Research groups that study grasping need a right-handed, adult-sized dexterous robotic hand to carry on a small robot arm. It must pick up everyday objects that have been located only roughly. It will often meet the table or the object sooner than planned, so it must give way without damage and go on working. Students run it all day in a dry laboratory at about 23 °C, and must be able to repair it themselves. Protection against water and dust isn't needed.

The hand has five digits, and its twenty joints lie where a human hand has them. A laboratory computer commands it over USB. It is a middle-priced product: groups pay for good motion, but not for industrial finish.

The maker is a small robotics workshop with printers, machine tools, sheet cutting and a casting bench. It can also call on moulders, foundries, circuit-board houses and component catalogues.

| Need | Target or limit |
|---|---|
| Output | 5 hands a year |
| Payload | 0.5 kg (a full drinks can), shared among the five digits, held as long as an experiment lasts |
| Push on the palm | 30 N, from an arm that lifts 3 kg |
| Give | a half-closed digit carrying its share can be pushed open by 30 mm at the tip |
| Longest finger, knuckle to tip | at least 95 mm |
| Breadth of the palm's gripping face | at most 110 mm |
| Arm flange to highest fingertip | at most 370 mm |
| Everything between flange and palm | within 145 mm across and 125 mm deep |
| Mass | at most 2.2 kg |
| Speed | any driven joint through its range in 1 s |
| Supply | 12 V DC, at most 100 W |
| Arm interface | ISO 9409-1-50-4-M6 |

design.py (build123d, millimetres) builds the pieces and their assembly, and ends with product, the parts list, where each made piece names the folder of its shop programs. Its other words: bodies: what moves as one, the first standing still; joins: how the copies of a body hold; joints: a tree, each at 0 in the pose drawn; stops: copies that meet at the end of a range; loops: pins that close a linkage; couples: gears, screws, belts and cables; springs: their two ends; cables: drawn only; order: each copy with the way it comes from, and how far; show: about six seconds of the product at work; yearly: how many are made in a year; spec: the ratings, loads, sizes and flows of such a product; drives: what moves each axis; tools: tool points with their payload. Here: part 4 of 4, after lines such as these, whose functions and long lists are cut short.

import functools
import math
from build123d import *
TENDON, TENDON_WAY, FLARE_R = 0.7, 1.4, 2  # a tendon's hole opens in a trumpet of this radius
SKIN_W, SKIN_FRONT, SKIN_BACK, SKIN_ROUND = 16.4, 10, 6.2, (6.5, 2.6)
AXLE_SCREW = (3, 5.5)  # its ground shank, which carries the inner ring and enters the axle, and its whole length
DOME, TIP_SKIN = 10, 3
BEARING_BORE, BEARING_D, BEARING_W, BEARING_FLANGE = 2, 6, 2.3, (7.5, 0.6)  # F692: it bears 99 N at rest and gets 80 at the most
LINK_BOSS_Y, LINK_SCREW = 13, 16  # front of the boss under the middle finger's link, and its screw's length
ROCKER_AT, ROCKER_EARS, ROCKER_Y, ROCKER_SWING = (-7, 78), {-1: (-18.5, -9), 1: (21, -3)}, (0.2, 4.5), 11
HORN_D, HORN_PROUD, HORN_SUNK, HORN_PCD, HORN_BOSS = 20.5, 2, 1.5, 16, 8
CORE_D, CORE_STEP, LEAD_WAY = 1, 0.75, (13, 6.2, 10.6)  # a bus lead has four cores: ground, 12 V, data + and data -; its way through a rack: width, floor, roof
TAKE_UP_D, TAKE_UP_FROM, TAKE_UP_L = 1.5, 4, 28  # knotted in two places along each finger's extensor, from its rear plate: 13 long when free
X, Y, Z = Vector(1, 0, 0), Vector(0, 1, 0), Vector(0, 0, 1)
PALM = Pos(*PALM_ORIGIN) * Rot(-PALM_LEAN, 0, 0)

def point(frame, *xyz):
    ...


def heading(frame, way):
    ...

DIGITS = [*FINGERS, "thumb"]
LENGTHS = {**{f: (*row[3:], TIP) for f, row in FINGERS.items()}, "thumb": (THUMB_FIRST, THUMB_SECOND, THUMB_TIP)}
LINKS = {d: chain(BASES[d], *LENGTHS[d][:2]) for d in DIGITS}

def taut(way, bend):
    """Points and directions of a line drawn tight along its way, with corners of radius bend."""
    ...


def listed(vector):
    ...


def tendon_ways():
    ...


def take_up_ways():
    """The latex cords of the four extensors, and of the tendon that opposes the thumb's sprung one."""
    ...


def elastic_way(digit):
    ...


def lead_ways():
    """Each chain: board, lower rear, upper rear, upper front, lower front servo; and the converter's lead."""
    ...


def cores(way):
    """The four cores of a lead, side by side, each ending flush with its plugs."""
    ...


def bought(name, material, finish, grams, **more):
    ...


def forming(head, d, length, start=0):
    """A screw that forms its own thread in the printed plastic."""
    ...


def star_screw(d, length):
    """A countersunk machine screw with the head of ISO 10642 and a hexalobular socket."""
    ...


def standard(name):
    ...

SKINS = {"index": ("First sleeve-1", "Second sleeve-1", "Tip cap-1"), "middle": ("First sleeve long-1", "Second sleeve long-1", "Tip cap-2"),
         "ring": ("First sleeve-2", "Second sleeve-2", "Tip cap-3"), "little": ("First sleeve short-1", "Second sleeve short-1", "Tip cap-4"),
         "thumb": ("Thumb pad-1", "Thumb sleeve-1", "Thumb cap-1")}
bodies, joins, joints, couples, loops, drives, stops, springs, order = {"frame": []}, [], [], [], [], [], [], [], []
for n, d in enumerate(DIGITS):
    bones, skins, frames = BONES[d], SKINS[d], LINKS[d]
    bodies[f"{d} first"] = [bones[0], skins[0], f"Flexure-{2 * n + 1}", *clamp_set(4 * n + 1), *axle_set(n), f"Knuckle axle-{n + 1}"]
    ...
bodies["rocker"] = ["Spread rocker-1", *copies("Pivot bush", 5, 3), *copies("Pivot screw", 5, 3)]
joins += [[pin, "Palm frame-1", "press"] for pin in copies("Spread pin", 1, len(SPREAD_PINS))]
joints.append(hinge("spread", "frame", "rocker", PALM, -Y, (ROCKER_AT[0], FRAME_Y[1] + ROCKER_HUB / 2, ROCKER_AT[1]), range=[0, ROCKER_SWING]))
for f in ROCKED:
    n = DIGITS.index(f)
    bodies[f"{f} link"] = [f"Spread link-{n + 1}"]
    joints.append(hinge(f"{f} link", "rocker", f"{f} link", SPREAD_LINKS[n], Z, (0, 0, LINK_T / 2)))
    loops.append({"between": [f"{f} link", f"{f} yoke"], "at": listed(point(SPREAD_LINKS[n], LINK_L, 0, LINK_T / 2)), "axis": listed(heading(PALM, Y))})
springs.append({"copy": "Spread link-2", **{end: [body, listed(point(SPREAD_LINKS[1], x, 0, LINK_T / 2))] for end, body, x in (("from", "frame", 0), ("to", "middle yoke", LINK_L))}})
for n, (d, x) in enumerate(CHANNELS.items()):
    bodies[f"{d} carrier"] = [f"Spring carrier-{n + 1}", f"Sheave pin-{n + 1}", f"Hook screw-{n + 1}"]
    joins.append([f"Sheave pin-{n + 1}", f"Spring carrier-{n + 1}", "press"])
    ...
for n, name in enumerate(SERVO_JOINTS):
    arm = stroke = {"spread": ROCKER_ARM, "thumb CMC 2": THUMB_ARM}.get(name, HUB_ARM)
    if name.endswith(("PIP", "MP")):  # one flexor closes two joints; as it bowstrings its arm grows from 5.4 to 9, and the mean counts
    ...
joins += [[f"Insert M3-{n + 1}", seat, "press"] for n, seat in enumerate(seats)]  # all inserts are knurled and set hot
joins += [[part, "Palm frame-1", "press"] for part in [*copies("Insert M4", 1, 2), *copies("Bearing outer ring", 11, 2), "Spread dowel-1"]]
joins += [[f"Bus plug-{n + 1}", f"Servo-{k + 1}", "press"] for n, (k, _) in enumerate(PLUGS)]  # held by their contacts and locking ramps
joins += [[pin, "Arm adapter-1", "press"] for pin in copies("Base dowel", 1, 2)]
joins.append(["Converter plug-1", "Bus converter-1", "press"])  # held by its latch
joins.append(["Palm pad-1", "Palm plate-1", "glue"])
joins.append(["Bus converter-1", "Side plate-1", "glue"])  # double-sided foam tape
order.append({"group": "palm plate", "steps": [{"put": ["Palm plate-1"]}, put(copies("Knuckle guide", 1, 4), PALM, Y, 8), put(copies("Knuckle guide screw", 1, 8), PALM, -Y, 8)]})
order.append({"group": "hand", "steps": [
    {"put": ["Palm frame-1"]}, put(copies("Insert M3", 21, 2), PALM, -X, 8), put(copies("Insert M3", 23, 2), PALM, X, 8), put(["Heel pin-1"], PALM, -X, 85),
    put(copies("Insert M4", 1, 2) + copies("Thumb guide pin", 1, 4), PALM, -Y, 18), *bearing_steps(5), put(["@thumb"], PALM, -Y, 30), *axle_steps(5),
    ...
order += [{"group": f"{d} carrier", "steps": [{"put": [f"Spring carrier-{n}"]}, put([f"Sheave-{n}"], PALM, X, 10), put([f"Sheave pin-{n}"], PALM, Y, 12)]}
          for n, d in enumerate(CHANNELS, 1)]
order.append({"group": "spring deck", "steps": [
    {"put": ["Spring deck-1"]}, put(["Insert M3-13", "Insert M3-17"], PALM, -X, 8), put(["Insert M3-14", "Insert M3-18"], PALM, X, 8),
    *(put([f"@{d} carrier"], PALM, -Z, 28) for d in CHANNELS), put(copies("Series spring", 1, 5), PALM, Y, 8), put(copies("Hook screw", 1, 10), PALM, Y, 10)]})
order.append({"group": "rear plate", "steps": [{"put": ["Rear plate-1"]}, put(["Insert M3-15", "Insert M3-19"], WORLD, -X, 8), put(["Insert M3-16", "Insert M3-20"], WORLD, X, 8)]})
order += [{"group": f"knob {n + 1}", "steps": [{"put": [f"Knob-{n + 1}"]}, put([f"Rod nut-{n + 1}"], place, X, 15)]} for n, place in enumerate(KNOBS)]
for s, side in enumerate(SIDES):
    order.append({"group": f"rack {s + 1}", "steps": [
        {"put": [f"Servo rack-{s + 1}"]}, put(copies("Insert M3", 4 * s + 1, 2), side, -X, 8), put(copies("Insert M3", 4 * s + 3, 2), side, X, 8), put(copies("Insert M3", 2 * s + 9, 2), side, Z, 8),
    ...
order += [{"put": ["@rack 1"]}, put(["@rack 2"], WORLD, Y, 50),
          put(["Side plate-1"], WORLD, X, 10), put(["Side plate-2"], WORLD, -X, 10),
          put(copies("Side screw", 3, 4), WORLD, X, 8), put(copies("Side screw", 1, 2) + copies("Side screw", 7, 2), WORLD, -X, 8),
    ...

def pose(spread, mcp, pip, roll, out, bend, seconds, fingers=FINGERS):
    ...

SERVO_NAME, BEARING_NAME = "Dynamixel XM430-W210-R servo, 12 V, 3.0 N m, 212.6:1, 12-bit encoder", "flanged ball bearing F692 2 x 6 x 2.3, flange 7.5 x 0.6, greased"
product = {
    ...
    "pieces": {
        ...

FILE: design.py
        "Servo horn": bought(SERVO_NAME, "aluminium", "aluminium", 4,
                             threads=[{"male": False, "d": 2, "pitch": 0.4, "from": listed(point(Rot(0, 0, 45 * k), HORN_PCD / 2, 0, HORN_PROUD)),
                                       "to": listed(point(Rot(0, 0, 45 * k), HORN_PCD / 2, 0, -HORN_SUNK))} for k in range(8)]),
        "Bus plug": bought("JST EHR-4 plug, keyed, 3 A, on a four-wire RS-485 lead", "PA6", "white plastic", 0.6),
        "Bus converter": bought("USB to RS-485 converter in a clear case", "PC", "#c9d0dc plastic", 9),
        "Converter plug": bought("four-pole latching plug, keyed", "PA6", "white plastic", 2),
        "Series spring": bought("extension spring 1.2 x 7 x 23 with loops, 10.3 N/mm, 8 N initial tension", "spring steel", "steel", 2),
        "Bearing outer ring": bought(BEARING_NAME, "bearing steel 100Cr6", "steel", 0.27),
        "Bearing inner ring": bought(BEARING_NAME, "bearing steel 100Cr6", "steel", 0.09),
        "Servo screw": bought("countersunk screw ISO 14581 M2.5 x 5", "stainless steel 304", "stainless steel", 0.2,
                              threads=[{"male": True, "d": 2.5, "pitch": 0.45, "from": [0, 0, -1.1], "to": [0, 0, -5]}]),
        "Board screw": bought("countersunk screw ISO 14581 M2 x 8", "stainless steel 304", "stainless steel", 0.2,
                              threads=[{"male": True, "d": 2, "pitch": 0.4, "from": [0, 0, -0.9], "to": [0, 0, -8]}]),
        "Spool screw": standard("ISO4762 M2x10"), "Side screw": standard("ISO4762 M3x6"), "Foot screw": standard("ISO4762 M3x12"), "Apex screw": standard("ISO4762 M3x16"),
        "Bracket screw": star_screw(3, 16), "Lug screw": star_screw(3, 8), "Adapter screw": standard("ISO10642 M3x10"), "Palm screw": star_screw(4, 10),
        "Heel pin": standard("ISO2338 4x80"), "Thumb guide pin": standard("ISO2338 3x16"), "Base dowel": standard("ISO2338 3x8"),
        "Sheave pin": standard("ISO2338 2x8"), "Heel dowel": standard("ISO2338 3x10"), "Spread dowel": standard("ISO2338 3x12"),
        "Axle screw": bought("button-head shoulder screw, ground shank 2 x 3, thread M2 x 2.5 with a locking patch", "stainless steel 303", "stainless steel", 0.18,
                             threads=[{"male": True, "d": BEARING_BORE, "pitch": 0.4, "from": [0, 0, -AXLE_SCREW[0]], "to": [0, 0, -AXLE_SCREW[1]]}]),
        "Insert M3": {"bought": "INSERT M3x4"}, "Insert M4": {"bought": "INSERT M4x6"}, "Rod nut": standard("ISO4032 M5"), "Board nut": standard("ISO4032 M2"),
        "Guide screw": forming("socket", 2, 12), "Strip screw": forming("socket", 2, 5), "Small screw": forming("socket", 2, 6), "Cover screw": forming("socket", 3, 14),
        "Clamp screw": forming("countersunk", 2, 8, 0.9), "Pivot screw": forming("button", 2, 10),
        "Knuckle guide screw": forming("countersunk", 2, 6, 0.9), "Link screw": forming("button", 2, LINK_SCREW), "Comb screw": forming("socket", 3, 14),
        "Peg screw": forming("socket", 2, 10), "Guard screw": forming("countersunk", 2, 6, 0.9), "Hook screw": forming("socket", 3, 8),
    },
    "bodies": bodies,
    "joins": joins,
    "joints": joints,
    "stops": stops,
    "loops": loops,
    "couples": couples,
    "springs": springs,
    "drives": drives,
    "tools": [{"on": SKINS[d][2], "at": listed(point(LINKS[d][2], 0, -SKIN_FRONT, LENGTHS[d][2] - DOME)), "payload_kg": 0.1} for d in DIGITS],  # a 0.5 kg can among five digits
    # 12 V rail: bench supply, 12 V 10 A, through its stop button to the XT30 inlet of the hub board (pin 1 minus, pin 2 plus).
    # Three chains of four servos, each behind a 3 A fuse on its own JST EH socket; every servo holds its own driver and encoder,
    # and is set to 0.4 A for holding, to 0.6 A at the most, and to stop at 75 C, under the 80 that it and the ABS round it bear for good.
    # Ten servos that hold their rated pull give 14 W with the idle current of all twelve, and settle at 57 to 71 C in a room of 23: that grip has no time limit. The sockets on the board take plugs like the servos', which aren't drawn
    # RS-485: the converter, fed with 5 V by the computer's USB lead, reaches the board's fourth socket, and all twelve servos by the same chains.
    # There are no brakes, fans or further sensors.
    "cables": [*({"d": TENDON, "finish": "#cfe07a plastic", "through": taut(way, 3 * TENDON)} for way in tendon_ways()),
               *({"d": 0.8, "finish": "black rubber", "through": taut(elastic_way(d), 2.4)} for d in DIGITS),
               *({"d": TAKE_UP_D, "finish": "black rubber", "through": taut(way, 0)} for way in take_up_ways()),
               *({"d": CORE_D, "finish": "black rubber", "through": taut(core, 3 * CORE_D)} for way in lead_ways() for core in cores(way))],
    "order": order,
    "show": [pose(ROCKER_SWING, -5, -5, 0, 35, -5, 1), pose(4.5, 15, 15, 60, 60, 10, 0.9), pose(1.5, 42, 48, 60, 50, 40, 1.1), pose(1.5, 10, 10, 45, 45, 10, 0.9),
             pose(0, 43, 35, 44, 29, 24, 1.1, ["index"]), pose(0, 0, 0, 0, 0, 0, 1)],
    "spec": {"grams": 1700, "volts": 12, "watts": 100, "mates": [["Arm adapter-1", "PCD 50"]],  # mass estimated: twelve servos of 82 g, and the prints
             "loads": [{"on": "Palm plate-1", "newtons": 30, "way": listed(heading(PALM, Y)), "at": listed(point(PALM, 0, 0, 80))}]},  # the arm presses with its 3 kg
}
